A university robotics group plays in the smallest class of humanoid robot soccer and needs small soccer humanoids for its team and for its own research in walking and vision. Each robot has to find the ball, walk to it on artificial turf, turn, kick, and get up unaided after a fall. It falls many times in a match, on its face and on its back, and now and then on the laboratory's hard floor. One person lifts it off the field with one hand. Students service it between halves.

One switch on the robot must stop all movement, and so must a broken wire to that switch. The computer has to run on while the drives are stopped or the battery is changed at the bench.

The group already owns these units, and the robot must take them:

- mini PC board, 101.6 mm square, holes 95 x 90.4 mm, 25 W
- webcam, 90 x 29 x 24 mm
- battery packs, 18.5 V, 2,000 mAh, 105 x 34 x 31 mm, 250 g, XT60 plug
- bench supply, 18 V 5 A, plug 5.5 x 2.5 mm

A small prototype workshop makes the parts. It can't pay for moulds or dies, and students assemble with hand tools.

| Target | Limit |
|---|---|
| Robots a year | 4 |
| Height, standing | 400 to 550 mm |
| Mass, ready to play | 4 kg at most |
| Walking speed | 15 cm/s at least |
| Play on one pack | one half of 10 minutes |
| Camera's view | turns 90° to each side and 55° down |
| Falls from standing, face or back | plays on |
| Parts cost per robot | 7,000 euros at most |

---

**What a match asks of the joints**

1. **Load cases.** I budget 3.1 kg but load the structure with 33 N (3.4 kg), as wiring and screws tend to grow. The hard moments are these:
   - Knee, standing on one leg bent 65°: 33 N x 93 mm x sin 32.5° = 1.65 N m.
   - Hip roll, on one leg: 33 N x 38 mm = 1.25 N m.
   - Ankle, weight at the heel's edge: 33 N x 62 mm = 2.0 N m.
   - Hip pitch, trunk level: about 21 N x 100 mm = 2.1 N m, over two hips.
   - Shoulder pitch, half the weight on one straight arm: 16.5 N x 212 mm = 3.5 N m. The elbow sees 16.5 N x 133 mm = 2.2 N m.
   - Hip yaw, neck and shoulder roll carry little torque.

2. **Twenty axes, one servo.** Six axes a leg let it turn on the spot and keep the sole flat. Three an arm let it push itself up, and two aim the camera. All use one bought bus servo: 3.7 N m at stall, 0.74 N m lasting, 510°/s, 72 g. A cheaper 1.5 N m class fails at the knee, which needs 39 N x 50 mm = 2.0 N m at the 4 kg limit. A single type also means one spare and one set of brackets. Speed is ample: 50 mm steps, three a second, move the foot at 150 mm/s past a hip 226 mm above it, about 38°/s.

**Keeping the legs short**

3. **Crossing axes.** At hip and ankle, the roll servo stands behind the pitch servo, so that their axes cross. Stacking them side on side, with a bracket on each, would part the axes by 2 x 20.8 = 41.6 mm. Twice that makes a 486 mm robot 569 mm tall, over the limit. A folded link joins the two servos, and the fork's rear cheek swings between them. Thigh and shin are each 93 mm between axes.

4. **Joints held on both sides.** Fifteen joints are forks. One cheek is screwed to the driven disc; the other runs on a free disc with a 6 x 10 x 2.5 mm flanged bearing. That bearing floats endwise on its cap, so a fork's width need not be exact. Neck pan, shoulder pitch and hip yaw hang on the driven disc alone, which saves height and width but leaves them softer.

5. **Folded aluminium for the limbs.** The hip yoke's base, 25 x 2 mm, twists under stall: 3 x 3,700 / (25 x 2²) = 111 MPa, about the shear yield of 5052-H32. Printed ABS at 20 MPa would need 4.7 mm and push the servos apart. Milling needs set-ups for thirteen kinds of piece at four robots a year, which the cost aim rules out. So 31 pieces a robot are laser-cut from 2 or 1.5 mm sheet, and all but the flat torso walls are folded.

**A torso round two given boxes**

6. **The pack sets the hips.** It lies fore and aft between the hip yaw servos. From the middle outward come 17 mm of pack, 0.5 play, 2.25 wall, 0.45 gap and 17.8 of servo: 38 mm, so the hips stand 76 mm apart. Inside the torso, the pack would sit higher and need a door.

7. **The computer lies flat.** It sets the frame's length at 109 mm. Upright, it would add about 49 mm of height and lift the shoulders with it. Two folded trays and two flat walls make the frame. The upper tray slides in from behind, 0.5 mm under the shoulder servos.

**Landing on purpose**

8. **Contact points.** I assume 800 N at each of two contacts, each 24 times the weight, still to be tested.
   - On its back, it lands on the heels and on two 8 mm wide skids of the rear cover. These butt on the trays' edges, about 60 mm² a skid: 13 MPa if both trays share the blow, 24 MPa if the lower one takes it alone. The pack stays more than 10 mm off the floor.
   - On its face, it lands on toes and chest. A ledge in the front cover meets the upper tray's edge: 1,600 N / (1.5 x 121 mm) = 9 MPa.
   - The head must be thrown back first: 95° at 510°/s is 0.19 s without load, in a fall of about 0.4 s.

   A bumper in front of the camera would need no power, but it would stand in the view. Bare, a level camera would land on the ring round its lens, which stands 0.6 mm proud. So a 5 mm foam strip is bent over its upper front edge and lands first. The strip starts 11 mm above the lens's axis, where the view has risen only about 4 mm. It can't save the neck: 800 N at the camera's top, 65 mm above the tilt axis, makes 52 N m on a 3.7 N m servo. So before release the neck must get a sprung mount that gives way until the chest lands, which the model still lacks. Its travel has to be worked out, as the strip stands about 13 mm before the line from toes to chest with the head level and 44 mm with it looking down. So has a spring that holds the head still in walking, yet yields before the servo's gears break. Falls with the drives off must show that camera and neck bear the blow.

9. **A hoop to lift it by.** A 5 mm steel rod rises behind the head, clear of the camera's sweep, with M5 nuts on both sides of the deck.

**Stopping 38 amperes with a small rocker**

10. **Power.** Twenty stalled servos take 20 x 1.9 = 38 A. A full pack gives 21 V, too much for 18.5 V servos, so an 18 V 40 A regulator feeds them. A switch for the full current is bulky, and a stop in software fails with the software. Here the rocker carries only the gate current of two MOSFETs, so an open switch or a broken core cuts the feed. The computer is tapped off ahead of them, and two diodes join pack and bench supply.

11. **Looms.** Five fused looms leave an open hub on the deck: two legs, two arms and the neck. A short tail at each servo carries only that servo's 1.9 A. At shoulders and legs the loops hang outside the joints.

**Making**

- Forks, yokes, shins, pelvis plate and torso walls: 2 mm 5052-H32, laser-cut and, but for the walls, folded. The thigh fork's legs are too long for the brake, so it is folded over a mandrel.
- Channels, links, brackets and deck: the same alloy at 1.5 mm.
- Covers, battery holder, camera cradle, forearms and feet: printed ABS, with no tooling.
- Chest plate: 1 mm white ABS sheet, laser-cut and bent hot.
- Hoop: S355 rod, bent, threaded and powder-coated.
- Hub, power and stop boards: FR4.
- Bought: servos, free discs and bearings, regulator, bus adapter, orientation module, connectors, switches, foam strip and fasteners.

**Assembly and service**

1. Address and centre the servos; push nuts into their flanges.
2. Build the legs. The roll servos' discs are screwed through driver holes in the forks' front cheeks.
3. Hang legs and battery holder on the pelvis; add orientation module and computer.
4. Fit the walls with the shoulder servos, then slide in the deck with neck servo, boards and hoop.
5. Wire the rear cover on the bench, plug it in through the open back, and close both covers.
6. Stick the foam strip on the camera. Add arms and head, clip the camera's lead, plug in the looms, then fit pack and strap.

The pack slides out to the rear after the strap is opened. The main fuse is changed from outside.

**Check against the brief**

| Target | Verdict |
|---|---|
| 4 a year | Met: no moulds or dies |
| Height 400 to 550 mm | Met: 486 mm with the head level, about 499 mm with it thrown back |
| Mass 4 kg | Met by estimate, about 3.3 kg, over my own budget; to be weighed |
| Speed 15 cm/s | To be tested; joint speed suffices |
| 10 minutes | To be tested: 37 Wh / (144 W servos at lasting torque + 25 W computer) = 13 minutes if drained flat, 10.5 at the usual 80% |
| View 90° and 55° | Met: 100° and 65° |
| Falls | Missed on the face without power, or if the head stays level, as the camera then lands first; other falls to be tested, also on a hard floor |
| Getting up | To be tested; at 18 V one straight arm has only 0.1 N m to spare, so both must push |
| One-hand lift | To be tested at the deck round the nuts; the hoop's threads hold when it is raised off its face: 16.5 N x 115 mm / (2 x 6.4 mm³) = 148 MPa, of 355 |
| Stop, also with a broken wire | To be tested; the circuit is laid out for both |
| Computer runs on | Changeover to be tested; it has a separate tap and bench socket, and takes 25 W / 18 V = 1.4 A of the supply's 5 A |
| Given units | Met in size; the group must still confirm two M2.5 threads 20 mm apart in the webcam's back, and that the PC runs on 14 V |
| 7,000 euros | Not costed; one servo type, folded sheet and prints serve it |
| Turning and kicking on turf | To be tested |
| Service between halves | To be timed; pack and main fuse change with the covers on |
| Hand tools | Met for the students if the workshop presses in clinch nuts and standoffs |

Trade-offs that I accept, unless marked open:

- On two legs, a knee bend beyond about 58° exceeds the lasting torque, so deep crouches must be short. Open: on one leg the knee exceeds it from 28°, and hip roll always does, so the mean heating has to be worked out from the gait.
- The knee reaches its full 130° with the hip 70° forward and the ankle at 60°, but at some other angles the two blocks meet first. The gait software has to keep that coupled limit.
- The hip yaw disc takes a tipping moment of 1.25 N m on one leg, and 3.7 N m when the hip roll servo stalls, without a second bearing. Open: the servo's maker must confirm that load, or a bearing must be added.
- The yoke has no margin at stall. Open: before release its sheet must grow to 2.5 mm, which gives 71 MPa but moves the roll servo back by 0.5 mm, so the link and the disc screws must grow with it.
- The 30 A main fuse rides out the 39 A peak only until the servos' overload limits act. Open: their delay has to be set by the fuse's curve.
- An arm raised far back or out pushes its cable loop aside.

design.py (build123d, millimetres) builds the pieces and their assembly, and ends with product, the parts list, where each made piece names the folder of its shop programs. Its other words: bodies: what moves as one, the first standing still; joins: how the copies of a body hold; joints: a tree, each at 0 in the pose drawn; after: joints that move first; cables: drawn only; order: each copy with the way it comes from, and how far; show: about six seconds of the product at work; bends: pressed aside as the other moves; yearly: how many are made in a year; spec: the ratings, loads, sizes and flows of such a product; drives: what moves each axis; tools: tool points with their payload; balances: it walks, flies, swims or balances. Part 1 of 3:

FILE: design.py
"""Small soccer humanoid: 20 bus servos in folded aluminium brackets. It faces -y; its left is +x."""

import math
from collections import defaultdict

from build123d import *


# ---- Servo, RX-28 pattern: its axis is z, the driven disc lies at +z, the tail at -y
SERVO_W, SERVO_L, SERVO_H = 35.6, 50.6, 35.5
SERVO_HEAD = 12  # axis to the head end
SERVO_TAIL = SERVO_L - SERVO_HEAD
BODY_W, BODY_TAIL = 24.8, 33.2  # between the flanges
FLANGE_SPAN, FLANGE_T = 31.5, 2
LID_W, LID_TAIL, LID_R = 22, 31, 3  # the raised lid on each face
HOLE_PITCH, HOLE_EDGE, FIRST_ROW = 17, 2.8, 6.3
HOLE_X = SERVO_W / 2 - HOLE_EDGE
ROWS = [FIRST_ROW - k * HOLE_PITCH for k in range(3)]
SIDE_HOLES = [(s * HOLE_X, y) for s in (1, -1) for y in ROWS]
CORNER_HOLES = [(s * HOLE_X, y) for s in (1, -1) for y in ROWS[::2]]
TAIL_HOLES = [(s * HOLE_PITCH / 2, HOLE_EDGE - SERVO_TAIL) for s in (1, -1)]
DISC_D, DISC_SPAN, DISC_CIRCLE, DISC_GAP = 22, 41.8, 16, 0.5
DISC_FACE, LID_FACE, FLANGE_FACE = DISC_SPAN / 2, SERVO_H / 2, FLANGE_SPAN / 2
DISC_T = DISC_FACE - LID_FACE - DISC_GAP
HUB_D, HUB_H = 8, 0.5  # the driven disc's pilot
SHAFT_D, SHAFT_DEEP = 6, 6
BEARING_BORE, BEARING_D, BEARING_W, BEARING_RIM, BEARING_RIM_T = 6, 10, 2.5, 11.2, 0.5  # MF106
IDLER_GAP = DISC_FACE - LID_FACE - BEARING_W  # behind the free disc: a fork that carries it can step over the driven disc's pilot
CAP_H, CAP_FLOAT, CAP_PLAY = 1.5, 0.3, 0.02  # the bearing floats on its cap, so that a fork's width puts no load on it
CASE_SEAM = 7  # where the case's three parts meet, from its middle
SOCKET_Y, SOCKET_DEEP = -23, 3
PLUG_L, PLUG_W, PLUG_H = 12.4, 9, 7.5
PLUG_GRIP = 0.04  # by which a plug is larger than its socket
STALL, RATED, SPEED, SERVO_GRAMS = 3.7, 0.74, 510, 72

# ---- Stock and holes
FORK_T, CHANNEL_T, CHEST_T, COVER_T = 2, 1.5, 1, 2  # metal is bent to a radius of one thickness
M2_CLEAR, M25_CLEAR, M3_CLEAR, M4_CLEAR, M5_CLEAR = 2.2, 2.7, 3.4, 4.5, 5.3
PRINT_CLEAR, CLINCH_HOLE, INSERT_D, INSERT_L, SHORT_INSERT = 2.9, 4.2, 4, 6, 4
HUB_CLEAR, LID_CLEAR, SEAM = 8.3, 0.3, 0.4
SLIP, PRINT_SLIP, LEAD_IN = 0.1, 0.2, 0.6  # play a side in folded and in printed seats, which their screws draw shut; long forks spring and need none
CHEEK_R, ROLL_CHEEK_R = 11.5, 12
ACCESS_D = 4.2  # an M2 screw's head and its driver pass
SQUARE = 11.4  # four screws join two brackets back to back
CHANNEL_W, CHANNEL_SPAN = 26, FLANGE_SPAN + 2 * SLIP
CHANNEL_BACK = 2 * CHANNEL_T  # from the servo's edge to a channel's outer face
CHANNEL_HOLE = CHANNEL_BACK + HOLE_EDGE
CHANNEL_H = SERVO_W / 2 + CHANNEL_BACK - LID_W / 2 - LID_CLEAR
TAIL_REACH, SIDE_REACH = SERVO_TAIL + CHANNEL_BACK, SERVO_W / 2 + CHANNEL_BACK

# ---- Legs
HIP_X, THIGH, SHIN = 38, 93, 93
SOLE_T, RAIL_H, FOOT_FORK_RISE, YOKE_RISE = 6, 12, 34, 31
FOOT_IN, FOOT_OUT, FOOT_TOE, FOOT_HEEL, INNER_RAIL, OUTER_RAIL = 26, 54, 53, 62, 10, 20
FOOT_FORK_W, FOOT_SCREWS = 28, (16, 28)  # screws across and along
ANKLE_Z = SOLE_T + FOOT_FORK_RISE
KNEE_Z = ANKLE_Z + SHIN
HIP_Z = KNEE_Z + THIGH
YOKE_SPAN = 2 * (SIDE_REACH + IDLER_GAP + BEARING_W)
YOKE_W = 25  # its base bears the hip's stall torque
ROLL_Y = YOKE_SPAN / 2 + FORK_T + DISC_FACE  # the roll servo stands behind the pitch servo
BRACKET_HEAD, BRACKET_TAIL = 13, 15
LINK_FINGER, LINK_RIM, LINK_KERB, KERB_END = 7, 3.5, 6.5, 34
THIGH_RISE, THIGH_FRONT = THIGH - TAIL_REACH, 17
THIGH_WINDOWS = [(0, 32, 8, 13), (-2, 14.5, 10, 8)]  # y, z, width, height
SHIN_RISE, WEB_TOP, WEB_BOTTOM = 23, 9, -43
SHIN_CALF, SHIN_CALF_Y = 19, -50
WEB_SLOT, WEB_SLOT_Y, WEB_PITCH, WEB_EYE = (26, 6), -18, 15.5, (6, 5)

# ---- Torso
YAW_Z = HIP_Z + YOKE_RISE + DISC_FACE
PELVIS_Z = YAW_Z + FLANGE_FACE  # its underside
SHOULDER_Z, SHOULDER_DISC_X, DECK_GAP = 368.5, 66, 0.5
DECK_Z = SHOULDER_Z - SERVO_W / 2 - DECK_GAP  # its top; the deck slides out rearward under the shoulder servos
PITCH_X = SHOULDER_DISC_X - DISC_FACE
WALL_X = PITCH_X + FLANGE_FACE  # the walls' inner face
TORSO_X = WALL_X + FORK_T
FRAME_FRONT, FRAME_REAR, WALL_FRONT, WALL_REAR = -37, 72, -15, 58
LIP_H, LIP_HOLE = 16, 10.5
FRONT_SCREW, WALL_SCREWS, REAR_SCREW = -27, (-4, 48), 66
SCREW_LEVELS = (PELVIS_Z + LIP_HOLE, DECK_Z - LIP_HOLE)
CHEST_Y, CHEST_TOP, CHEST_H, CHEST_WING, CHEST_R, WING_DROP = -40, 358, 61, 21, 2, 10
HEAD_CLEAR = 6.5  # the cover's screws sink into the chest plate's wings, clear of the elbows
TOP_SCREWS, TOP_RIB, LEDGE_H = [(s * 48, -22) for s in (1, -1)], 8, 12
BACK_Y = 96
SKID_W, SKID_H = 8, 15
BATTERY = (34, 105, 31)
HOLDER_W, HOLDER_FRONT, HOLDER_NOSE, HOLDER_FLOOR, HOLDER_H = 39.5, -20, 8, 2, 35
HOLDER_SCREWS = [(s * x, y) for s in (1, -1) for x, y in ((15, HOLDER_FRONT + HOLDER_NOSE / 2), (23, 65))]
NOTCH_L, NOTCH_KERB = 20, 4  # finger and thumb grip the pack here, and its leads leave sideways
STRAP_W, STRAP_T, STRAP_FLAP = 20, 1.2, (36, 20)
HOOP_D, HOOP_X, HOOP_R, HOOP_LEAN, HOOP_KNEE, HOOP_TAIL, HOOP_THREAD = 5, 53, 39, 15, 34, 8, 14
HOOP_Y = 64  # 7 behind all that the camera sweeps

# ---- Electrics, all
PACK_VOLTS, RAIL_VOLTS, PC_VOLTS, PC_WATTS, STALL_AMPS = 21, 18, 14, 25, 1.9
PCB_T, POST_H, PC_POST_H = 1.6, 6, 20
PC_SIZE, PC_HOLES, PC_Y = 101.6, (95, 90.4), 16  # 4 x 4 inch board
PC_DC_X, PC_USB_X, PC_PORT_Z, PC_PORT_OUT = -28, 29, -6, 2
HEADERS, HEADER_PLUG, HEADER_DEEP = {"adapter": (-32, -44), "orientation": (-39, -2)}, (7, 3, 5), 4
IMU_SIZE, IMU_HOLES, IMU_AT = (28, 34), (0, 26), (0, 14)
REGULATOR_SIZE, REGULATOR_HOLES, REGULATOR_AT = (52, 36), (44, 28), (13, 50)
REGULATOR_IN_X, REGULATOR_OUT_X, REGULATOR_OUT_PITCH = -1, 14, 4
ADAPTER_SIZE, ADAPTER_HOLES, ADAPTER_AT = (18, 46), (0, 22), (44, -4)
POWER_SIZE, POWER_HOLES, POWER_AT = (32, 70), (24, 62), (-31, 15)
HUB_SIZE, HUB_HOLES, HUB_AT = (94, 32), (57, 22), (0, 56)
BOARD_HOLE, BOARD_R = 3.2, 2
CHAINS, CHAIN_PITCH, CHAIN_ROW = {"right arm": 3, "right leg": 6, "neck": 2, "left leg": 6, "left arm": 3}, 19, -9.8  # servos on each loom
HUB_SOCKETS = {**{name: ((k - 2) * CHAIN_PITCH, CHAIN_ROW, 180) for k, name in enumerate(CHAINS)}, "adapter": (18, 9.9, 90)}  # x, y and turn
HUB_SOCKET, HUB_NOSE, HUB_PLUG = (9.6, 9.6, 12.8), (8, 8, 9.6), (9.6, 9.6, 10)  # 2 x 2 pins at 4.2 pitch, Mini-Fit pattern
XT60, XT60_NOSE, XT60_PITCH, XT60_SHROUD = (16, 8.2, 8), (14, 6.2, 7.5), 7.2, 9  # plus is the pin at +x, minus the one at the cut corners
HUB_INLET, XT60_PIN = (0, 10.4), 4.5
PANEL_SOCKET, PANEL_NOSE, PANEL_PLUG, PANEL_PITCH = (12.6, 7.4, 9.9), (9, 6, 7), (10, 7, 7), 3  # 2 x 3 pins, Micro-Fit pattern
PANEL_PINS = ["SWITCHED", "BENCH_GND", "FUSED", "BATTERY", "GND", "BENCH"]  # from pin 1; the first three lie next to the board
PANEL_PEG, PANEL_PEG_Y = 3, POWER_SIZE[1] / 2 - 4.6  # the socket's mouth is flush with the board's rear edge
POWER_OUTLET = (0, -31)
SWITCH_X, SWITCH_Z, SWITCH_CUT, SWITCH_DEEP = 40, 331, (28.5, 22), 17
SWITCH_TABS, TAB_W, TAB_L = (-10, 0), 6.3, 9
SWITCH_RIM, GUARD_H = (31, 25), 7  # a collar keeps turf off each rocker
STOP_SIZE, STOP_HOLES, STOP_WIRE_HOLE = (36, 28), (28, 0), 3
STOP_AT, STOP_BOSS = (10, 333), (8.5, 5)  # the stop board stands on two bosses inside the back
STOP_PADS = {"PACK": (-10, -10.5), "SERVO": (9.5, -10.5), "COMPUTER": (-15, 7), "GND": (-15.5, -10.5), "STOP": (15.5, -6.5), "STOP_GND": (15.5, -10.5)}
VENT, VENT_PITCH = (22, 3), 6
JACK_X, JACK_Z, JACK_D, JACK_TAGS = -17, 336, 12, 5
INLET_SPOT, INLET_BODY, INLET_FLANGE, INLET_SCREWS, INLET_DEEP = (-37, 86), (18.6, 11.2), (34, 16, 2), (25, 0), 13
FUSE_SPOT, FUSE_BODY, FUSE_RIM, FUSE_TABS, FUSE_TAB_L = (39, 86), (24, 11, 12), (27, 14, 2), 10, 6
FUSE, FUSE_SUNK = (19, 5, 12), 7  # ATO blade fuse, without its blades
PORT_WINDOW, PORT_Z = (46, 20), 307.5
GATE_DEEP, LEG_GATE, LEG_GATE_X = 6.5, 6, 51.7  # the gates are open to the front, so that the cover goes on over the leads
CLIP_D, CLIP_W, CLIP_T, CLIP_BEND, CLIP_GAP, CLIP_HOLE, CLIP_SCREW, CLIP_END = 3, 10, 1.2, 1, 0.2, 4.4, 9.5, 14.5  # nylon P-clip; screw and end from the lead
CLIP_Y, LUG_T, LUG_H = 76.5, 6, 13  # it holds the camera's lead over the computer's USB port, on a lug of the rear cover
LUG_X, CLIP_Z = PC_USB_X + CLIP_D / 2 + CLIP_T, DECK_Z + LUG_H / 2

# ---- Arms and head
SHOULDER_RISE, SHOULDER_DROP = 25, 16
ARM_X, ROLL_Z = SHOULDER_DISC_X + SHOULDER_RISE, SHOULDER_Z - SHOULDER_DROP
ELBOW_Y, ELBOW_Z = (ROWS[1] + ROWS[2]) / 2, ROLL_Z - TAIL_REACH - SIDE_REACH
ELBOW_RISE, FOREARM = 26, 133
ELBOW_BACK, ELBOW_TRAVEL = 12, 160  # each limit lies a few degrees short of where the forearm meets the upper arm
CUFF_T, CUFF_IN, CUFF_FRONT, CUFF_REAR, BLADE_X, BLADE_T, TIP_R = 5, 13, 16, 28, 21, 6, 17
GUSSET_T, GUSSET_L = 4, 50
NECK_RISE = 29
TILT_UP, TILT_DOWN = 30, 65  # in a fall on the face the head is thrown fully back, in 0.19 s without load of the fall's 0.4, and the chest lands with the camera 17 clear
POSE_SWING, POSE_PAN, POSE_TILT = 11, 4, 4
PAN_Z = DECK_Z + FLANGE_FACE
TILT_Z = PAN_Z + DISC_FACE + NECK_RISE
CRADLE_T, CRADLE_FRONT, CRADLE_REAR, CRADLE_TOP = 3, 21.2, 20, 50
CAMERA_W, CAMERA_H, CAMERA_D, CAMERA_GLASS, CAMERA_Z = 90, 29, 24, 54, 51
CAMERA_LAMP, LENS_RING = (2.6, 19), (13, 11, 0.6)
CAMERA_SCREWS, CAMERA_SCREW_Z = 20, 43
CAMERA_R, EDGE_T, EDGE_W, EDGE_DEEP = 3, 5, 52, 14  # a foam strip over the camera's upper front edge lands before the lens

# ---- Fasteners: head diameter, head height, key; nuts: across flats, height
CAP_HEADS = {2: (3.8, 2, 1.5), 2.5: (4.5, 2.5, 2)}
BUTTON_HEADS = {3: (5.7, 1.65, 2), 4: (7.6, 2.2, 2.5)}
NUTS = {2.5: (5, 2), 3: (5.5, 2.4), 4: (7, 3.2), 5: (8, 4.7)}
WASHER = (4.3, 9, 0.8)  # M4: bore, diameter, thickness

UP, DOWN, LEFT, REAR, FRONT = Vector(0, 0, 1), Vector(0, 0, -1), Vector(1, 0, 0), Vector(0, 1, 0), Vector(0, -1, 0)
ON, UNDER = (Align.CENTER, Align.CENTER, Align.MIN), (Align.CENTER, Align.CENTER, Align.MAX)


def grid(size, at=(0, 0)):
    """The corners of a hole pattern; two holes if one side is 0."""
    return sorted({(at[0] + i * size[0] / 2, at[1] + k * size[1] / 2) for i in (1, -1) for k in (1, -1)})


def touch(point, centre, radius, side):
    """Where a line from the point touches the circle; side 1 is anticlockwise from the point."""
    dx, dy = point[0] - centre[0], point[1] - centre[1]
    angle = math.atan2(dy, dx) + side * math.acos(radius / math.hypot(dx, dy))
    return centre[0] + radius * math.cos(angle), centre[1] + radius * math.sin(angle)


def disc_holes(centre=(0, 0)):
    """Eight M2 holes on the disc's circle, round the pilot for its hub."""
    with BuildSketch() as holes:
        with Locations(centre):
            Circle(HUB_CLEAR / 2)
            with PolarLocations(DISC_CIRCLE / 2, 8):
                Circle(M2_CLEAR / 2)
    return holes.sketch


def round_holes(spots, d):
    with BuildSketch() as holes:
        with Locations(*spots):
            Circle(d / 2)
    return holes.sketch


def lid_window(at=(0, 0)):
    """The opening that a servo's lid stands in, tail toward +y."""
    with BuildSketch() as window:
        with Locations((at[0], at[1] + (LID_TAIL - LID_W / 2) / 2)):
            RectangleRounded(LID_W + 2 * LID_CLEAR, LID_TAIL + LID_W / 2 + 2 * LID_CLEAR, 2)
    return window.sketch


def folded(span, t, cheek, radius=None):
    """A U of sheet: the base's outer face on z = 0, span between the cheeks along x, their outline given in y and z."""
    radius, box = radius or t, cheek.bounding_box()
    with BuildPart() as channel:
        with BuildSketch(Plane.XZ):
            RectangleRounded(span + 2 * t, 2 * box.max.Y + 20, radius + t, align=(Align.CENTER, Align.MIN))
            with Locations((0, t)):
                RectangleRounded(span, 2 * box.max.Y + 20, radius, align=(Align.CENTER, Align.MIN), mode=Mode.SUBTRACT)
        extrude(amount=box.size.X + abs(box.center().X), both=True)
        extrude(Plane.YZ * cheek, amount=span, both=True, mode=Mode.INTERSECT)
    return channel.part


def cheek(rise, front=CHEEK_R, rear=CHEEK_R, offset=0, radius=CHEEK_R):
    """A fork's cheek: square through the bend, then straight to a round end with the disc's holes."""
    axis, square = (offset, rise), 2 * FORK_T + 2
    with BuildSketch() as outline:
        with BuildLine():
            first, last = touch((-front, square), axis, radius, -1), touch((rear, square), axis, radius, 1)
            Polyline(first, (-front, square), (-front, 0), (rear, 0), (rear, square), last)
            ThreePointArc(last, (offset, rise + radius), first)
        make_face()
        add(disc_holes(axis), mode=Mode.SUBTRACT)
    return outline.sketch


def lip(y0, y1, height, holes, d):
    """A plain flange from y0 to y1 with round corners and a row of holes."""
    with BuildSketch() as outline:
        with Locations(((y0 + y1) / 2, height / 2)):
            Rectangle(y1 - y0, height)
        fillet(outline.vertices().group_by(Axis.Y)[-1], 2)
        add(round_holes(holes, d), mode=Mode.SUBTRACT)
    return outline.sketch


# ======== Folded and flat aluminium ========
def roll_fork(rise, width, front):
    """The roll servo's five screws and their driver pass through the front cheek, which lies on that side of x."""
    with BuildPart() as fork:
        add(folded(YOKE_SPAN, FORK_T, cheek(rise, width / 2, width / 2, radius=ROLL_CHEEK_R)))
        with BuildSketch(Plane.YZ):
            with Locations((0, rise)):
                with PolarLocations(DISC_CIRCLE / 2, 5, angular_range=180, endpoint=True):
                    Circle(ACCESS_D / 2)
        extrude(amount=front * YOKE_SPAN, mode=Mode.SUBTRACT)
    return fork.part


def make_hip_yoke():
    with BuildPart() as yoke:
        add(roll_fork(YOKE_RISE, YOKE_W, -1))
        extrude(disc_holes(), amount=FORK_T, mode=Mode.SUBTRACT)
    return yoke.part


def make_foot_fork():
    with BuildPart() as fork:
        add(roll_fork(FOOT_FORK_RISE, FOOT_FORK_W, 1))
        extrude(round_holes(grid(FOOT_SCREWS[::-1]), M3_CLEAR), amount=FORK_T, mode=Mode.SUBTRACT)
    return fork.part


def make_neck_fork():
    with BuildPart() as fork:
        add(folded(DISC_SPAN, FORK_T, cheek(NECK_RISE)))
        extrude(disc_holes(), amount=FORK_T, mode=Mode.SUBTRACT)
    return fork.part


def make_shoulder_fork():
    with BuildPart() as fork:
        add(folded(DISC_SPAN, FORK_T, cheek(SHOULDER_RISE, offset=-SHOULDER_DROP)))
        extrude(disc_holes(), amount=FORK_T, mode=Mode.SUBTRACT)
    return fork.part


def make_elbow_fork():
    with BuildPart() as fork:
        add(folded(DISC_SPAN, FORK_T, cheek(ELBOW_RISE)))
        extrude(round_holes(grid((SQUARE, SQUARE)), M25_CLEAR), amount=FORK_T, mode=Mode.SUBTRACT)
    return fork.part


def make_thigh_fork():
    with BuildSketch() as side:
        add(cheek(THIGH_RISE, front=THIGH_FRONT))
        for y, z, width, height in THIGH_WINDOWS:
            with Locations((y, z)):
                RectangleRounded(width, height, 1.5, mode=Mode.SUBTRACT)
    with BuildPart() as fork:
        add(folded(DISC_SPAN, FORK_T, side.sketch))
        extrude(round_holes(grid((SQUARE, SQUARE)), M25_CLEAR), amount=FORK_T, mode=Mode.SUBTRACT)
    return fork.part


def make_shin():
    """The web is the front; y runs up from the knee axis, z back from the web."""
    knee, ankle, calf = (0, SHIN_RISE), (-SHIN, SHIN_RISE), (SHIN_CALF_Y, SHIN_RISE + SHIN_CALF)
    top, instep = (WEB_TOP, 3 * FORK_T), (WEB_BOTTOM, 3 * FORK_T)
    with BuildSketch() as side:
        with BuildLine():
            knee_front, knee_rear = touch(top, knee, CHEEK_R, 1), touch(calf, knee, CHEEK_R, -1)
            ankle_rear, ankle_front = touch(calf, ankle, CHEEK_R, 1), touch(instep, ankle, CHEEK_R, -1)
            Polyline(ankle_front, instep, (WEB_BOTTOM, 0), (WEB_TOP, 0), top, knee_front)
            ThreePointArc(knee_front, (CHEEK_R, SHIN_RISE), knee_rear)
            FilletPolyline(knee_rear, calf, ankle_rear, radius=40)
            ThreePointArc(ankle_rear, (-SHIN - CHEEK_R, SHIN_RISE), ankle_front)
        make_face()
        add([disc_holes(knee), disc_holes(ankle)], mode=Mode.SUBTRACT)
        with Locations((WEB_SLOT_Y, 17), (WEB_SLOT_Y - WEB_PITCH, 18)):
            RectangleRounded(8, 15, 1.5, mode=Mode.SUBTRACT)
        with Locations((-57, SHIN_RISE)):
            Trapezoid(15, 13, 78, rotation=90, mode=Mode.SUBTRACT)
        fillet(side.vertices().filter_by_position(Axis.X, -64, -50).filter_by_position(Axis.Y, 15, 31), 1.5)
        with Locations((-75, SHIN_RISE)):
            RectangleRounded(9, 6, 1.5, mode=Mode.SUBTRACT)
    with BuildPart() as shin:
        add(folded(DISC_SPAN, FORK_T, side.sketch))
        with BuildSketch():
            with Locations((0, WEB_SLOT_Y)):
                with GridLocations(0, 2 * WEB_PITCH, 1, 2):
                    RectangleRounded(*WEB_SLOT, 1.5)
                with GridLocations(WEB_SLOT[0] / 2 - WEB_EYE[0] / 2, 0, 3, 1):
                    RectangleRounded(*WEB_EYE, 1.5)  # the middle row as three plain eyes
        extrude(amount=FORK_T, mode=Mode.SUBTRACT)
    return shin.part


def make_servo_channel():
    """Takes any two neighbouring flange holes, at the servo's tail or on its side."""
    holes = [(s * HOLE_PITCH / 2, CHANNEL_HOLE) for s in (1, -1)]
    with BuildPart() as channel:
        add(folded(CHANNEL_SPAN, CHANNEL_T, lip(-CHANNEL_W / 2, CHANNEL_W / 2, CHANNEL_H, holes, M25_CLEAR)))
        extrude(round_holes(grid((SQUARE, SQUARE)), M25_CLEAR), amount=CHANNEL_T, mode=Mode.SUBTRACT)
    return channel.part


def make_block_bracket():
    """Carries the roll axis' free disc in front of a pitch servo."""
    holes = [(y, CHANNEL_HOLE) for y in ROWS[:2]]
    with BuildPart() as bracket:
        add(folded(CHANNEL_SPAN, CHANNEL_T, lip(-BRACKET_TAIL, BRACKET_HEAD, CHANNEL_H, holes, M25_CLEAR)))
        extrude(round_holes([(0, 0)], CLINCH_HOLE), amount=CHANNEL_T, mode=Mode.SUBTRACT)
    return bracket.part


LINK_HOLES = [(s * HOLE_X, ROWS[0]) for s in (1, -1)] + TAIL_HOLES


def make_block_link():
    """Its web lies on the roll servo's front flange; four fingers take the pitch servo."""
    reach = ROLL_Y - FLANGE_FACE - HOLE_X
    tail, y0, y1 = TAIL_HOLES[0][1] - LINK_RIM, ROWS[2] - LINK_FINGER / 2, ROWS[1] + LINK_FINGER / 2
    relief = CHANNEL_SPAN / 2 - CHANNEL_T - 0.2  # a shallow relief leaves the web its width
    with BuildSketch() as fingers:
        add(lip(y0, y1, reach + LINK_RIM, [(y, reach) for y in ROWS[1:]], M25_CLEAR))
        with Locations((-KERB_END, 0)):  # a kerb stiffens the web up to its tail screws; the pitch servo's lead passes its end
            Rectangle(KERB_END + y0, LINK_KERB, align=(Align.MIN, Align.MIN))
        fillet(fingers.vertices().filter_by_position(Axis.Y, LINK_KERB - 0.1, LINK_KERB + 0.1), 1)
        with Locations(((y0 + y1) / 2, 4 * CHANNEL_T)):
            RectangleRounded(HOLE_PITCH - LINK_FINGER, 2 * reach, 2, align=(Align.CENTER, Align.MIN), mode=Mode.SUBTRACT)
    with BuildPart() as link:
        add(folded(CHANNEL_SPAN, CHANNEL_T, fingers.sketch))
        with BuildSketch() as web:
            with Locations((0, tail)):
                Rectangle(2 * relief, -KERB_END - tail, align=(Align.CENTER, Align.MIN))
            fillet(web.vertices().group_by(Axis.Y)[0], LINK_RIM)
            with Locations((0, y1)):
                Rectangle(2 * relief, 2 * CHANNEL_T)
            with Locations((0, y1 + CHANNEL_T)):
                RectangleRounded(2 * (HOLE_X + LINK_RIM), ROWS[0] + LINK_RIM - y1 - CHANNEL_T, 2, align=(Align.CENTER, Align.MIN))
        extrude(amount=CHANNEL_T)
        with BuildSketch():
            with Locations((0, -LID_TAIL - LID_CLEAR)):
                RectangleRounded(LID_W + 2 * LID_CLEAR, SERVO_L, LID_R + LID_CLEAR, align=(Align.CENTER, Align.MIN))
            add(round_holes(LINK_HOLES, M25_CLEAR))
        extrude(amount=CHANNEL_T, mode=Mode.SUBTRACT)
    return link.part


FRAME_SCREWS = (FRONT_SCREW, *WALL_SCREWS, REAR_SCREW)
PELVIS_POSTS = {PC_POST_H: grid(PC_HOLES, (0, PC_Y)), POST_H: grid(IMU_HOLES, IMU_AT)}
UNDER_DECK_POSTS = grid(REGULATOR_HOLES, REGULATOR_AT) + grid(ADAPTER_HOLES, ADAPTER_AT) + grid(POWER_HOLES, POWER_AT)


def frame_tray(t):
    return folded(2 * (WALL_X - t), t, lip(FRAME_FRONT, FRAME_REAR, LIP_H, [(y, LIP_HOLE) for y in FRAME_SCREWS], CLINCH_HOLE))


def make_pelvis_plate():
    with BuildPart() as pelvis:
        add(frame_tray(FORK_T))
        with BuildSketch():
            for x in (HIP_X, -HIP_X):
                add(lid_window((x, 0)))
                add(round_holes([(x + u, -v) for u, v in CORNER_HOLES], M25_CLEAR))
            add(round_holes(HOLDER_SCREWS, M3_CLEAR))
            add(round_holes(sum(PELVIS_POSTS.values(), []), CLINCH_HOLE))
            with Locations((0, 52)):
                RectangleRounded(30, 26, 5)
            with Locations((0, -27.5)):
                RectangleRounded(70, 9, 4)  # air comes in here
        extrude(amount=FORK_T, mode=Mode.SUBTRACT)
    return pelvis.part


def make_shoulder_deck():
    """Lies lips down, turned over about y."""
    with BuildPart() as deck:
        add(frame_tray(CHANNEL_T))
        with BuildSketch():
            add(lid_window())
            add(round_holes([(u, -v) for u, v in CORNER_HOLES], M25_CLEAR))
            add(round_holes([(-x, y) for x, y in UNDER_DECK_POSTS + grid(HUB_HOLES, HUB_AT) + TOP_SCREWS], CLINCH_HOLE))
            add(round_holes([(s * HOOP_X, HOOP_Y) for s in (1, -1)], M5_CLEAR))
            with Locations((-8, REGULATOR_AT[1])):
                RectangleRounded(22, 16, 5)  # the regulator's warm air leaves here
        extrude(amount=CHANNEL_T, mode=Mode.SUBTRACT)
    return deck.part


def make_torso_wall():
    """x runs back, y up from the floor."""
    top, step = SHOULDER_Z + SERVO_W / 2 + 1, LID_TAIL + 5
    with BuildPart() as wall:
        with BuildSketch() as outline:
            Polygon((WALL_FRONT, PELVIS_Z), (WALL_REAR, PELVIS_Z), (WALL_REAR, DECK_Z), (step, DECK_Z), (step, top), (WALL_FRONT, top), align=None)
            fillet(outline.vertices(), 2)
            with Locations((0, SHOULDER_Z)):
                add(lid_window(), rotation=-90, mode=Mode.SUBTRACT)
            add(round_holes([(-v, SHOULDER_Z + u) for u, v in CORNER_HOLES], M25_CLEAR), mode=Mode.SUBTRACT)
            add(round_holes([(y, z) for y in WALL_SCREWS for z in SCREW_LEVELS], M3_CLEAR), mode=Mode.SUBTRACT)
            with Locations((sum(WALL_SCREWS) / 2, sum(SCREW_LEVELS) / 2)):
                with GridLocations(10, 0, 6, 1):
                    SlotOverall(22, 6, rotation=90, mode=Mode.SUBTRACT)  # the computer's exhaust
        extrude(amount=FORK_T)
    return wall.part


# ======== Plastics ========
def make_chest_plate():
    """The front lies on z = 0, y runs up from its lower edge, the wings fold back round the cover."""
    bottom, square = CHEST_TOP - CHEST_H, CHEST_R + CHEST_T + 1
    with BuildSketch() as wing:
        Polygon((0, 0), (CHEST_H, 0), (CHEST_H, square), (CHEST_H - WING_DROP, CHEST_WING), (0, CHEST_WING), align=None)
        fillet(wing.vertices().group_by(Axis.Y)[-1], 3)
        add(round_holes([(z - bottom, FRONT_SCREW - CHEST_Y + CHEST_T) for z in SCREW_LEVELS], HEAD_CLEAR), mode=Mode.SUBTRACT)
    with BuildPart() as plate:
        add(folded(2 * TORSO_X, CHEST_T, wing.sketch, CHEST_R))
    return plate.part


def make_front_cover():
    depth, height = WALL_FRONT - SEAM - CHEST_Y, CHEST_TOP - PELVIS_Z
    seat = (Align.CENTER, Align.MIN, Align.MIN)
    with BuildPart() as cover:
        with Locations((0, CHEST_Y, PELVIS_Z)):
            Box(2 * TORSO_X, depth, height, align=seat)
        chamfer(cover.edges().filter_by(Axis.Z).group_by(Axis.Y)[0], 1.3)
        with Locations((0, CHEST_Y + COVER_T, PELVIS_Z)):
            Box(2 * (WALL_X + PRINT_SLIP), depth, height - COVER_T, align=seat, mode=Mode.SUBTRACT)
        with Locations(*[(x, CHEST_Y, DECK_Z) for x, y in TOP_SCREWS]):  # ribs that stand on the deck under the top screws
            Box(TOP_RIB, depth, CHEST_TOP - DECK_Z, align=seat)
        with Locations((0, CHEST_Y, CHEST_TOP - LEDGE_H)):  # a ledge butts on the deck's edge, and takes a fall on the chest at 9 MPa
            Box(2 * (WALL_X + PRINT_SLIP), FRAME_FRONT - CHEST_Y, LEDGE_H, align=seat)
        with Locations(*[(*spot, CHEST_TOP) for spot in TOP_SCREWS]):
            Hole(M3_CLEAR / 2, CHEST_TOP - DECK_Z)
        extrude(Plane.YZ * round_holes([(FRONT_SCREW, z) for z in SCREW_LEVELS], M3_CLEAR), amount=TORSO_X, both=True, mode=Mode.SUBTRACT)
    return cover.part


def make_rear_cover():
    front, height = WALL_REAR + SEAM, DECK_Z - PELVIS_Z
    seat = (Align.CENTER, Align.MAX, Align.MIN)
    with BuildPart() as cover:
        with Locations((0, BACK_Y, PELVIS_Z)):
            Box(2 * TORSO_X, BACK_Y - front, height, align=seat)
        with Locations((0, BACK_Y - COVER_T, PELVIS_Z + COVER_T)):
            Box(2 * (WALL_X + PRINT_SLIP), BACK_Y - front, height - 2 * COVER_T, align=seat, mode=Mode.SUBTRACT)
        with Locations((0, FRAME_REAR + SEAM, PELVIS_Z)):
            Box(2 * (WALL_X + PRINT_SLIP), BACK_Y - front, height, align=seat, mode=Mode.SUBTRACT)
        with Locations(*[(s * (TORSO_X - SKID_W / 2), BACK_Y + SKID_H, PELVIS_Z) for s in (1, -1)]):  # each skid butts on deck and pelvis
            Box(SKID_W, BACK_Y + SKID_H - FRAME_REAR, height, align=seat)
        fillet(cover.edges().filter_by(Axis.X).group_by(Axis.Y)[-1], SKID_W / 2)
        with Locations((0, FRAME_REAR, DECK_Z)):  # leads to the hub and the camera
            Box(2 * (TORSO_X - SKID_W), 2 * GATE_DEEP, 2 * COVER_T, mode=Mode.SUBTRACT)
        with Locations(*[(s * (TORSO_X - SKID_W - LEG_GATE / 2), FRAME_REAR, PELVIS_Z) for s in (1, -1)]):
            Box(LEG_GATE, 2 * GATE_DEEP, 2 * COVER_T, mode=Mode.SUBTRACT)
        with BuildSketch(Plane.XY.offset(PELVIS_Z)):  # the battery's socket and the main fuse face down, out of a fall's way
            with Locations(FUSE_SPOT):
                Rectangle(FUSE_BODY[0] + PRINT_SLIP, FUSE_BODY[1] + PRINT_SLIP)
            with Locations(INLET_SPOT):
                Rectangle(INLET_BODY[0] + 2 * PRINT_SLIP, INLET_BODY[1] + 2 * PRINT_SLIP)
            add(round_holes(grid(INLET_SCREWS, INLET_SPOT), M3_CLEAR))
        extrude(amount=COVER_T, mode=Mode.SUBTRACT)
        with BuildSketch(Plane.XY.offset(PELVIS_Z + COVER_T)):  # pockets for its nuts
            with Locations(*grid(INLET_SCREWS, INLET_SPOT)):
                Rectangle(NUTS[3][0], INLET_BODY[1])
                RegularPolygon(NUTS[3][0] / 2 + PRINT_SLIP, 6, major_radius=False, rotation=90, mode=Mode.SUBTRACT)
        extrude(amount=NUTS[3][1])
        with BuildSketch(Plane.XZ.offset(-BACK_Y)):
            with Locations((SWITCH_X, SWITCH_Z), (-SWITCH_X, SWITCH_Z)):
                RectangleRounded(SWITCH_RIM[1] + 1 + 2 * COVER_T, SWITCH_RIM[0] + 1 + 2 * COVER_T, COVER_T)
                Rectangle(SWITCH_RIM[1] + 1, SWITCH_RIM[0] + 1, mode=Mode.SUBTRACT)
        extrude(amount=-GUARD_H)
        with BuildSketch(Plane.XZ.offset(-BACK_Y)):
            with Locations((SWITCH_X, SWITCH_Z), (-SWITCH_X, SWITCH_Z)):
                Rectangle(SWITCH_CUT[1], SWITCH_CUT[0] + PRINT_SLIP)
            with Locations((JACK_X, JACK_Z)):
                Circle(JACK_D / 2 + PRINT_SLIP)
            with Locations((0, PORT_Z)):
                RectangleRounded(*PORT_WINDOW, 2)  # screen and network ports
            with Locations(STOP_AT):
                with GridLocations(VENT_PITCH, 0, 3, 1):
                    SlotOverall(*VENT, rotation=90)
        extrude(amount=COVER_T, mode=Mode.SUBTRACT)
        bosses = Plane.XZ.offset(COVER_T + STOP_BOSS[1] - BACK_Y)
        extrude(bosses * round_holes(grid(STOP_HOLES, STOP_AT), STOP_BOSS[0]), amount=-STOP_BOSS[1])
        extrude(bosses * round_holes(grid(STOP_HOLES, STOP_AT), INSERT_D), amount=-SHORT_INSERT - 1.5, mode=Mode.SUBTRACT)
        with BuildSketch(Plane.YZ.offset(LUG_X)) as lug:  # for the camera lead's clip
            with Locations((BACK_Y, DECK_Z)):
                Rectangle(BACK_Y - FRAME_REAR - GATE_DEEP, LUG_H, align=(Align.MAX, Align.MIN))
            fillet(lug.vertices().group_by(Axis.Y)[-1], 3)
            add(round_holes([(CLIP_Y + CLIP_SCREW, CLIP_Z)], M4_CLEAR), mode=Mode.SUBTRACT)
        extrude(amount=LUG_T)
        extrude(Plane.YZ * round_holes([(REAR_SCREW, z) for z in SCREW_LEVELS], M3_CLEAR), amount=TORSO_X, both=True, mode=Mode.SUBTRACT)
    return cover.part


def make_battery_holder():
    """Its top lies on z = 0; the battery slides in from the rear."""
    seat = (Align.CENTER, Align.MIN, Align.MIN)
    with BuildPart() as holder:
        with BuildSketch():
            with Locations((0, HOLDER_FRONT)):
                RectangleRounded(HOLDER_W, HOLDER_NOSE + BATTERY[1], 1, align=(Align.CENTER, Align.MIN))
            with Locations(*HOLDER_SCREWS[1::2]):
                Circle(INSERT_D + 0.5)
        extrude(amount=-HOLDER_H)
        with Locations((0, HOLDER_FRONT + HOLDER_NOSE, HOLDER_FLOOR - HOLDER_H)):
            Box(BATTERY[0] + 1, BATTERY[1], HOLDER_H, align=seat, mode=Mode.SUBTRACT)
        chamfer(holder.edges().group_by(Axis.Y)[-1].filter_by(Axis.Z).sort_by(Axis.X)[1:3], LEAD_IN)
        with Locations((0, HOLDER_FRONT, HOLDER_FLOOR + BATTERY[2] - HOLDER_H)):  # the strap's way
            Box(STRAP_W + 1, HOLDER_NOSE, HOLDER_H, align=seat, mode=Mode.SUBTRACT)
        with BuildSketch(Plane.YZ):
            with Locations((HOLDER_FRONT + HOLDER_NOSE + BATTERY[1] - NOTCH_L, NOTCH_KERB - HOLDER_H)):
                RectangleRounded(2 * NOTCH_L, 2 * HOLDER_H, 6, align=(Align.MIN, Align.MIN))
        extrude(amount=HOLDER_W, both=True, mode=Mode.SUBTRACT)
        with Locations(*HOLDER_SCREWS):
            Hole(INSERT_D / 2, INSERT_L + 2)
    return holder.part


def foot(side):
    """Origin under the ankle; side 1 is the left foot, whose outside is +x."""
    with BuildPart() as sole:
        with BuildSketch():
            with Locations((side * (FOOT_OUT - FOOT_IN) / 2, (FOOT_HEEL - FOOT_TOE) / 2)):
                RectangleRounded(FOOT_IN + FOOT_OUT, FOOT_TOE + FOOT_HEEL, 3)
        extrude(amount=RAIL_H)
        chamfer(sole.edges().group_by(Axis.Z)[0] + sole.edges().group_by(Axis.Z)[-1], 0.5)
        with BuildSketch(Plane.XZ):
            inner, outer = side * (INNER_RAIL - FOOT_IN), side * (FOOT_OUT - OUTER_RAIL)
            Polygon(*[(inner, SOLE_T), (outer - side * 2, SOLE_T), (outer, RAIL_H), (inner, RAIL_H)][::side], align=None)
        extrude(amount=FOOT_HEEL, both=True, mode=Mode.SUBTRACT)
        with Locations(Plane.XY.rotated((180, 0, 0))):
            with Locations(*grid(FOOT_SCREWS)):
                CounterSinkHole(M3_CLEAR / 2, 3.4, SOLE_T, 90)
    return sole.part


def make_left_foot():
    return foot(1)


def make_right_foot():
    return foot(-1)


def make_left_forearm():
    """The cuff's top lies on z = 0 under the elbow fork; the blade hangs on the outside, +x."""
    tip = (TIP_R - CUFF_FRONT, ELBOW_RISE + TIP_R - FOREARM)
    with BuildPart() as forearm:
        with BuildSketch(Plane.XZ) as section:
            inside = BLADE_X - BLADE_T
            Polygon((-CUFF_IN, 0), (-CUFF_IN, -CUFF_T), (inside, -CUFF_T), (inside, -FOREARM), (BLADE_X, -FOREARM), (BLADE_X, 0), align=None)
            fillet(section.vertices().sort_by_distance((inside, -CUFF_T, 0))[0], 5)
        extrude(amount=CUFF_REAR, both=True)
        heel = touch((CUFF_REAR, -CUFF_T), tip, TIP_R, -1)
        with BuildSketch(Plane((0, CUFF_REAR, -CUFF_T), x_dir=LEFT, z_dir=(0, heel[1] + CUFF_T, CUFF_REAR - heel[0]))):  # gusset along the rear edge
            Polygon((-CUFF_IN, 0), (inside, -GUSSET_L), (inside, 1), (-CUFF_IN, 1), align=None)
        extrude(amount=GUSSET_T)
        with BuildSketch(Plane.YZ):
            with BuildLine():
                Polyline(heel, (CUFF_REAR, -CUFF_T), (CUFF_REAR, 0), (-CUFF_FRONT, 0), (-CUFF_FRONT, tip[1]))
                ThreePointArc((-CUFF_FRONT, tip[1]), (tip[0], tip[1] - TIP_R), heel)
            make_face()
        extrude(amount=BLADE_X, both=True, mode=Mode.INTERSECT)
        with Locations(*grid((SQUARE, SQUARE))):
            Hole(PRINT_CLEAR / 2, CUFF_T)
    return forearm.part


def make_right_forearm():
    with BuildPart() as forearm:
        add(make_left_forearm())
        mirror(about=Plane.YZ, mode=Mode.REPLACE)
    return forearm.part


def make_camera_cradle():
    """A cap over the tilt servo's tail; the origin is on the tilt axis."""
    bottom = LID_TAIL + LID_CLEAR
    seat = (Align.CENTER, Align.MIN, Align.MIN)
    with BuildPart() as cradle:
        with Locations((0, -CRADLE_FRONT, bottom)):
            Box(FLANGE_SPAN + 2 * CRADLE_T, CRADLE_FRONT + CRADLE_REAR, CRADLE_TOP - bottom, align=seat)
        chamfer(cradle.edges().filter_by(Axis.X).group_by(Axis.Y)[-1].sort_by(Axis.Z)[0], 5)
        chamfer(cradle.faces().sort_by(Axis.Z)[-1].edges(), 1)
        with Locations((0, CRADLE_T - CRADLE_FRONT, bottom)):
            Box(FLANGE_SPAN + 2 * PRINT_SLIP, CRADLE_FRONT + CRADLE_REAR, CRADLE_TOP - CRADLE_T - bottom, align=seat, mode=Mode.SUBTRACT)
        chamfer(cradle.edges().group_by(Axis.Z)[0].filter_by_position(Axis.X, -FLANGE_FACE - 1, FLANGE_FACE + 1).filter_by_position(Axis.Y, 1 - CRADLE_FRONT, 0), LEAD_IN)
        extrude(Plane.YZ * round_holes([(u, -v) for u, v in TAIL_HOLES], PRINT_CLEAR), amount=FLANGE_SPAN, both=True, mode=Mode.SUBTRACT)
        extrude(Plane.XZ * round_holes(grid((CAMERA_SCREWS, 0), (0, CAMERA_SCREW_Z)), PRINT_CLEAR), amount=CRADLE_FRONT, mode=Mode.SUBTRACT)
    return cradle.part


HOOP_APEX = HOOP_KNEE + HOOP_X / math.tan(math.radians(HOOP_LEAN))
HOOP_CORNERS = [(-HOOP_X, -HOOP_TAIL), (-HOOP_X, HOOP_KNEE), (0, HOOP_APEX), (HOOP_X, HOOP_KNEE), (HOOP_X, -HOOP_TAIL)]


def make_hoop():
    """The carrying hoop, of steel rod coated white; z = 0 is the deck's top, and both ends are threaded M5.
    Raising the fallen robot by it puts 150 MPa on the threads' roots, of 355."""
    with BuildPart() as hoop:
        with BuildLine(Plane.XZ) as path:
            FilletPolyline(*HOOP_CORNERS, radius=HOOP_R)
        with BuildSketch(Plane.XY.offset(-HOOP_TAIL)):
            with Locations((-HOOP_X, 0)):
                Circle(HOOP_D / 2)
        sweep(path=path.line)
    return hoop.part


# ======== Circuit boards ========
def bare_board(size, holes):
    with BuildPart() as board:
        with BuildSketch():
            RectangleRounded(*size, BOARD_R)
            add(round_holes(grid(holes), BOARD_HOLE), mode=Mode.SUBTRACT)
        extrude(amount=PCB_T)
    return board.part


def make_bus_hub():
    with BuildPart() as hub:
        add(bare_board(HUB_SIZE, HUB_HOLES))
        extrude(round_holes(grid((XT60_PITCH, 0), HUB_INLET), XT60_PIN), amount=PCB_T, mode=Mode.SUBTRACT)
    return hub.part


def make_power_board():
    with BuildPart() as power:
        add(bare_board(POWER_SIZE, POWER_HOLES))
        extrude(round_holes([(0, PANEL_PEG_Y)], PANEL_PEG), amount=PCB_T, mode=Mode.SUBTRACT)
    return power.part


def make_stop_board():
    with BuildPart() as stop:
        add(bare_board(STOP_SIZE, STOP_HOLES))
        extrude(round_holes([STOP_PADS["PACK"], STOP_PADS["SERVO"]], STOP_WIRE_HOLE), amount=PCB_T, mode=Mode.SUBTRACT)
    return stop.part


# ======== Bought units ========
def plug_outline(grip=0, length=PLUG_L, width=PLUG_W):
    """Four-pin bus plug, keyed by two cut corners; its length is along x."""
    with BuildSketch() as outline:
        Rectangle(length + grip, width + grip)
        chamfer(outline.vertices().group_by(Axis.Y)[-1], 1)
    return outline.sketch


def socket_floor(side):
    return Plane((side * (BODY_W / 2 - SOCKET_DEEP), SOCKET_Y, 0), x_dir=(0, side, 0), z_dir=(side, 0, 0))


def make_servo_case():
    nut_face = FLANGE_FACE - FLANGE_T
    with BuildPart() as half:
        with BuildSketch(Plane.XY.offset(FLANGE_FACE)) as flange:
            with Locations((0, SERVO_HEAD)):
                Rectangle(SERVO_W, SERVO_L, align=(Align.CENTER, Align.MAX))
            chamfer(flange.vertices().group_by(Axis.Y)[-1], 3)
            chamfer(flange.vertices().group_by(Axis.Y)[0], 5)
        extrude(amount=-FLANGE_T - NUTS[2.5][1])
        with BuildSketch(Plane.XY.offset(nut_face)):  # nut pockets
            with Locations(*[Pos(*hole) * Rot(0, 0, 90) for hole in SIDE_HOLES], *TAIL_HOLES):
                RegularPolygon(NUTS[2.5][0] / 2 + 0.05, 6, major_radius=False)
                Rectangle(2.8, 2 * HOLE_EDGE + 1)
        extrude(amount=-NUTS[2.5][1], mode=Mode.SUBTRACT)
        extrude(Plane.XY.offset(nut_face) * round_holes(SIDE_HOLES + TAIL_HOLES, M25_CLEAR), amount=FLANGE_T, mode=Mode.SUBTRACT)
        with BuildSketch():
            with Locations((0, SERVO_HEAD)):
                RectangleRounded(BODY_W, SERVO_HEAD + BODY_TAIL, 2, align=(Align.CENTER, Align.MAX))
        extrude(amount=nut_face)
        with BuildSketch(Plane.XY.offset(FLANGE_FACE)):
            with Locations((0, LID_W / 2)):
                RectangleRounded(LID_W, LID_W / 2 + LID_TAIL, LID_R, align=(Align.CENTER, Align.MAX))
        extrude(amount=LID_FACE - FLANGE_FACE)
        chamfer(half.faces().sort_by(Axis.Z)[-1].edges(), 0.6)
        with BuildSketch(Plane.XY.offset(CASE_SEAM)):
            with Locations((0, (SERVO_HEAD - BODY_TAIL) / 2)):
                Rectangle(SERVO_W, SERVO_L)
                RectangleRounded(BODY_W - 2 * SEAM, SERVO_HEAD + BODY_TAIL - 2 * SEAM, 2 - SEAM, mode=Mode.SUBTRACT)
        extrude(amount=SEAM, mode=Mode.SUBTRACT)
    with BuildPart() as case:
        add(half.part)
        mirror(about=Plane.XY)
        for side in (1, -1):
            extrude(socket_floor(side) * plug_outline(), amount=SOCKET_DEEP, mode=Mode.SUBTRACT)
        with Locations((0, 0, LID_FACE)):
            Hole(SHAFT_D / 2 + 0.03, SHAFT_DEEP + 0.2)
        with Locations((0, 0, -LID_FACE)):
            Cylinder(1.25, 6, align=ON, mode=Mode.SUBTRACT)  # for the bearing cap's screw
            with Locations((0, -15, 0)):
                Box(3, 3, 1, mode=Mode.SUBTRACT)  # status lamp
            with Locations(*[(s * 7.5, 3.5 - LID_TAIL, 0) for s in (1, -1)]):
                Cylinder(1.8, 2, mode=Mode.SUBTRACT)  # case screws
    return case.part


def disc_blank(thickness):
    with BuildPart() as disc:
        with BuildSketch():
            Circle(DISC_D / 2)
            with PolarLocations(DISC_CIRCLE / 2, 8):
                Circle(1, mode=Mode.SUBTRACT)
        extrude(amount=-thickness)
        chamfer(disc.edges().filter_by(GeomType.CIRCLE).group_by(SortBy.RADIUS)[-1], 0.3)
    return disc.part


def make_servo_output():
    """Shaft, thrust washer, driven disc and centre screw; the disc's face is z = 0."""
    with BuildPart() as output:
        add(disc_blank(DISC_T))
        Cylinder(HUB_D / 2, HUB_H, align=ON)
        chamfer(output.faces().sort_by(Axis.Z)[-1].edges(), 0.3)
        Cylinder(SHAFT_D, DISC_T + DISC_GAP, align=UNDER)
        Cylinder(SHAFT_D / 2, DISC_T + DISC_GAP + SHAFT_DEEP, align=UNDER)
        with BuildSketch(Plane.XY.offset(HUB_H)):
            Circle(2.6)
            Circle(2.25, mode=Mode.SUBTRACT)
            RegularPolygon(1, 6, major_radius=False)
        extrude(amount=-1.2, mode=Mode.SUBTRACT)
    return output.part


def make_free_disc():
    """Its face is z = 0, like the bearing's and the cap's own. The bearing drops in, and the fork's cheek shuts its flange in."""
    with BuildPart() as disc:
        add(disc_blank(BEARING_W))
        CounterBoreHole(BEARING_D / 2, BEARING_RIM / 2 + 0.05, BEARING_RIM_T, BEARING_W)
    return disc.part


def make_bearing_outer():
    with BuildPart() as ring:
        Cylinder(BEARING_D / 2, BEARING_W, align=UNDER)
        Cylinder(BEARING_RIM / 2, BEARING_RIM_T, align=UNDER)
        Hole(4.2, BEARING_W)
    return ring.part


def make_bearing_inner():
    """With its balls and cage."""
    with BuildPart() as ring:
        Cylinder(BEARING_BORE / 2 + 0.7, BEARING_W, align=UNDER)
        with Locations((0, 0, -BEARING_W / 2)):
            Cylinder(4.18, BEARING_W - 0.4)
        Hole(BEARING_BORE / 2, BEARING_W)
    return ring.part


def make_bearing_cap():
    """The bearing's journal: it goes in through the cheek and stands on the servo's lid or the block's bracket."""
    with BuildPart() as cap:
        with Locations((0, 0, CAP_H)):
            Cylinder(HUB_D / 2, CAP_H - CAP_FLOAT, align=UNDER)
            Cylinder((BEARING_BORE - CAP_PLAY) / 2, CAP_H + BEARING_W + IDLER_GAP, align=UNDER)
        chamfer(cap.edges().group_by(Axis.Z)[0] + cap.edges().group_by(Axis.Z)[-1], 0.3)
        Hole(M25_CLEAR / 2)
    return cap.part


def make_bus_plug():
    with BuildPart() as plug:
        extrude(plug_outline(PLUG_GRIP), amount=PLUG_H)
    return plug.part


def keyed_plug(body, nose):
    """Its shoulder is z = 0, and its keyed nose points along -z."""
    with BuildPart() as plug:
        Box(*body, align=ON)
        extrude(plug_outline(PLUG_GRIP, *nose[:2]), amount=-nose[2])
    return plug.part


def keyed_socket(body, nose):
    """Its mouth is z = 0."""
    with BuildPart() as socket:
        Box(*body, align=UNDER)
        extrude(plug_outline(0, *nose[:2]), amount=-nose[2], mode=Mode.SUBTRACT)
    return socket.part


def xt60_outline(grip=0):
    """Keyed by the two cut corners on its minus side."""
    with BuildSketch() as outline:
        Rectangle(XT60_NOSE[0] + grip, XT60_NOSE[1] + grip)
        chamfer(outline.vertices().group_by(Axis.X)[0], 2)
    return outline.sketch


def make_hub_plug():
    return keyed_plug(HUB_PLUG, HUB_NOSE)


def make_bus_socket():
    return keyed_socket(HUB_SOCKET, HUB_NOSE)


def make_panel_plug():
    return keyed_plug(PANEL_PLUG, PANEL_NOSE)


def make_panel_socket():
    return keyed_socket(PANEL_SOCKET, PANEL_NOSE)

def make_hub_inlet():
    """XT60 for boards; its mouth is z = 0."""
    with BuildPart() as inlet:
        Box(*XT60[:2], XT60_SHROUD, align=UNDER)
        extrude(xt60_outline(), amount=-XT60[2], mode=Mode.SUBTRACT)
    return inlet.part


def make_camera():
    """Its back lies on y = 0, the lens looks along -y."""
    sections = [(CAMERA_GLASS / 2, CAMERA_D, CAMERA_H, 0), (CAMERA_W / 2 - 2, 16, CAMERA_H - 2, 2), (CAMERA_W / 2, 12, CAMERA_H - 6, 4)]  # x, depth, height, set-in of the back
    with BuildPart() as camera:
        for x, depth, height, back in sorted((s * x, *rest) for x, *rest in sections for s in (1, -1)):
            with BuildSketch(Plane.YZ.offset(x)):
                with Locations((-back - depth / 2, 0)):
                    RectangleRounded(depth, height, CAMERA_R)
        loft(ruled=True)
        with Locations((0, 0, 1 - CAMERA_H / 2)):  # stub of the clip's hinge
            Box(40, 17, 6, align=(Align.CENTER, Align.MAX, Align.MAX))
        with BuildSketch(Plane.XZ.offset(CAMERA_D)):
            RectangleRounded(CAMERA_GLASS - 2, CAMERA_H - 7, 2)
            RectangleRounded(CAMERA_GLASS - 3.2, CAMERA_H - 8.2, 1.4, mode=Mode.SUBTRACT)
            Circle(7)
        extrude(amount=-0.6, mode=Mode.SUBTRACT)
        with BuildSketch(Plane.XZ.offset(CAMERA_D)):  # a lamp window at each end of the glass
            with GridLocations(CAMERA_GLASS - 6 - CAMERA_LAMP[0], 0, 2, 1):
                RectangleRounded(*CAMERA_LAMP, 1)
        extrude(amount=-0.6, mode=Mode.SUBTRACT)
        with Locations(Plane.XZ.offset(CAMERA_D)):
            CounterSinkHole(2.5, 5, 4, 100)
        with BuildSketch(Plane.XZ.offset(CAMERA_D - 0.6)):  # the ring round the lens
            Circle(LENS_RING[0] / 2)
            Circle(LENS_RING[1] / 2, mode=Mode.SUBTRACT)
        extrude(amount=0.6 + LENS_RING[2])
        with Locations(*[(s * (CAMERA_GLASS / 2 + k * 3), -CAMERA_D + 1.3 * k * 0.85, 0) for s in (1, -1) for k in range(2, 6)]):
            Box(1, 3, 14, mode=Mode.SUBTRACT)  # microphone slits
        extrude(Plane.XZ * round_holes(grid((CAMERA_SCREWS, 0), (0, CAMERA_SCREW_Z - CAMERA_Z)), 2.5), amount=7, mode=Mode.SUBTRACT)
    return camera.part


def make_camera_edge():
    """Foam strip, placed like the camera; it ends above the glass, outside the view."""
    front, low, top = -CAMERA_D, (CAMERA_H - 7) / 2, CAMERA_H / 2
    with BuildPart() as strip:
        with BuildSketch(Plane.YZ) as section:
            Polygon((front - EDGE_T, low), (front, low), (front, top), (front + EDGE_DEEP, top), (front + EDGE_DEEP, top + EDGE_T), (front - EDGE_T, top + EDGE_T), align=None)
            fillet(section.vertices().sort_by_distance((front, top, 0))[0], CAMERA_R)
            fillet(section.vertices().sort_by_distance((front - EDGE_T, top + EDGE_T, 0))[0], CAMERA_R + EDGE_T)
        extrude(amount=EDGE_W / 2, both=True)
    return strip.part


HEADER_MOUTHS = {"adapter": Pos(*HEADERS["adapter"], PCB_T + 6), "orientation": Pos(*HEADERS["orientation"], -3) * Rot(0, 90, 90)}


def make_computer():
    """Bare 4 x 4 inch board, its underside on z = 0: blower on top, ports, memory and drive below."""
    rear = PC_SIZE / 2 + PC_PORT_OUT
    hang = (Align.CENTER, Align.MAX, Align.MAX)
    with BuildPart() as computer:
        add(bare_board((PC_SIZE, PC_SIZE), PC_HOLES))
        with Locations((12, -14, PCB_T)):
            Cylinder(26, 10, align=ON)
            with Locations((13, 0, 0)):
                Box(26, 52, 10, align=ON)
            with Locations((0, 0, 10)):
                Cylinder(18, 6, align=UNDER, mode=Mode.SUBTRACT)
                Cylinder(9, 6, align=UNDER)
            with Locations((32, 0, 0)):
                with GridLocations(0, 5, 1, 11):
                    Box(12, 1, 10, align=ON)  # fins
        with Locations(*HEADER_MOUTHS.values()):  # inner USB ports
            Box(10, 6, 6, align=UNDER)
            Box(*HEADER_PLUG[:2], HEADER_DEEP, align=UNDER, mode=Mode.SUBTRACT)
        for x, width, height in ((PC_DC_X, 10, 11), (-11, 15, 7), (9, 16, 14), (PC_USB_X, 15, 14)):  # supply, screen, network, USB
            with Locations((x, rear, 0)):
                Box(width, 18, height, align=hang)
        with BuildSketch(Plane.XZ.offset(-rear)):
            with Locations((PC_DC_X, PC_PORT_Z)):
                Circle(2.75)
            with Locations((-11, -3.5)):
                Rectangle(13, 4.5)
            with Locations((9, -7)):
                Rectangle(12, 9)
            with Locations((PC_USB_X, PC_PORT_Z)):
                Rectangle(12, 4.5)
        extrude(amount=10, mode=Mode.SUBTRACT)
        with Locations((0, -30, 0)):
            Box(68, 30, 6, align=UNDER)  # memory
        with Locations((0, 8, 0)):
            Box(51, 30, 4, align=UNDER)  # drive
    return computer.part


def make_usb_plug():
    """Angled USB-A plug; it points along -z and its lead leaves along +y."""
    with BuildPart() as plug:
        Box(12 + PLUG_GRIP, 4.5 + PLUG_GRIP, 9, align=UNDER)
        Box(15, 12, 11, align=ON)
    return plug.part


def make_header_plug():
    with BuildPart() as plug:
        with Locations((0, 0, -HEADER_DEEP)):
            Box(HEADER_PLUG[0] + PLUG_GRIP, HEADER_PLUG[1] + PLUG_GRIP, HEADER_PLUG[2], align=ON)
    return plug.part


def make_supply_plug():
    """Angled 5.5 x 2.5 barrel plug, placed like the USB plug."""
    with BuildPart() as plug:
        Cylinder((5.5 + PLUG_GRIP) / 2, 9, align=UNDER)
        Box(9, 12, 11, align=ON)
    return plug.part


def make_orientation_module():
    with BuildPart() as module:
        add(bare_board(IMU_SIZE, IMU_HOLES))
        with Locations((0, 0, PCB_T)):
            Box(24, 17, 4, align=ON)
    return module.part


def make_bus_adapter():
    with BuildPart() as adapter:
        add(bare_board(ADAPTER_SIZE, ADAPTER_HOLES))
        with Locations((0, 0, PCB_T)):
            Box(10, 10, 2, align=ON)
            with GridLocations(0, ADAPTER_SIZE[1] - 7, 1, 2):
                Box(13, 7, 6, align=ON)  # USB at one end, the bus at the other
    return adapter.part


REGULATOR_MOUTH = Plane((REGULATOR_IN_X, REGULATOR_SIZE[1] / 2, PCB_T + 5), x_dir=-LEFT, z_dir=REAR)


def make_regulator():
    """Its XT60 inlet and its output leads are at the rear edge."""
    edge = (Align.CENTER, Align.MAX, Align.MIN)
    with BuildPart() as regulator:
        add(bare_board(REGULATOR_SIZE, REGULATOR_HOLES))
        with Locations((0, 0, PCB_T)):
            with Locations((REGULATOR_IN_X, REGULATOR_SIZE[1] / 2, 0)):
                Box(XT60[0] + 2, 12, 10, align=edge)
            with Locations((REGULATOR_OUT_X, REGULATOR_SIZE[1] / 2, 0)):
                with GridLocations(REGULATOR_OUT_PITCH, 0, 2, 1):
                    Box(3, 6, 5, align=edge)  # solder posts
            with Locations((9, -6, 0)):
                Cylinder(9, 11, align=ON)  # choke
            with Locations((-9, -6, 0)):
                with GridLocations(3.5, 0, 5, 1):
                    Box(1.2, 20, 12, align=ON)  # heat sink
            with GridLocations(REGULATOR_HOLES[0] - 1, 0, 2, 1):
                with Locations((0, 4, 0)):
                    Cylinder(4, 11, align=ON)
        extrude(REGULATOR_MOUTH * xt60_outline(), amount=-XT60[2], mode=Mode.SUBTRACT)
    return regulator.part


def make_battery():
    with BuildPart() as battery:
        Box(*BATTERY, align=(Align.CENTER, Align.MIN, Align.MIN))
        fillet(battery.edges().filter_by(Axis.Y), 2)
    return battery.part
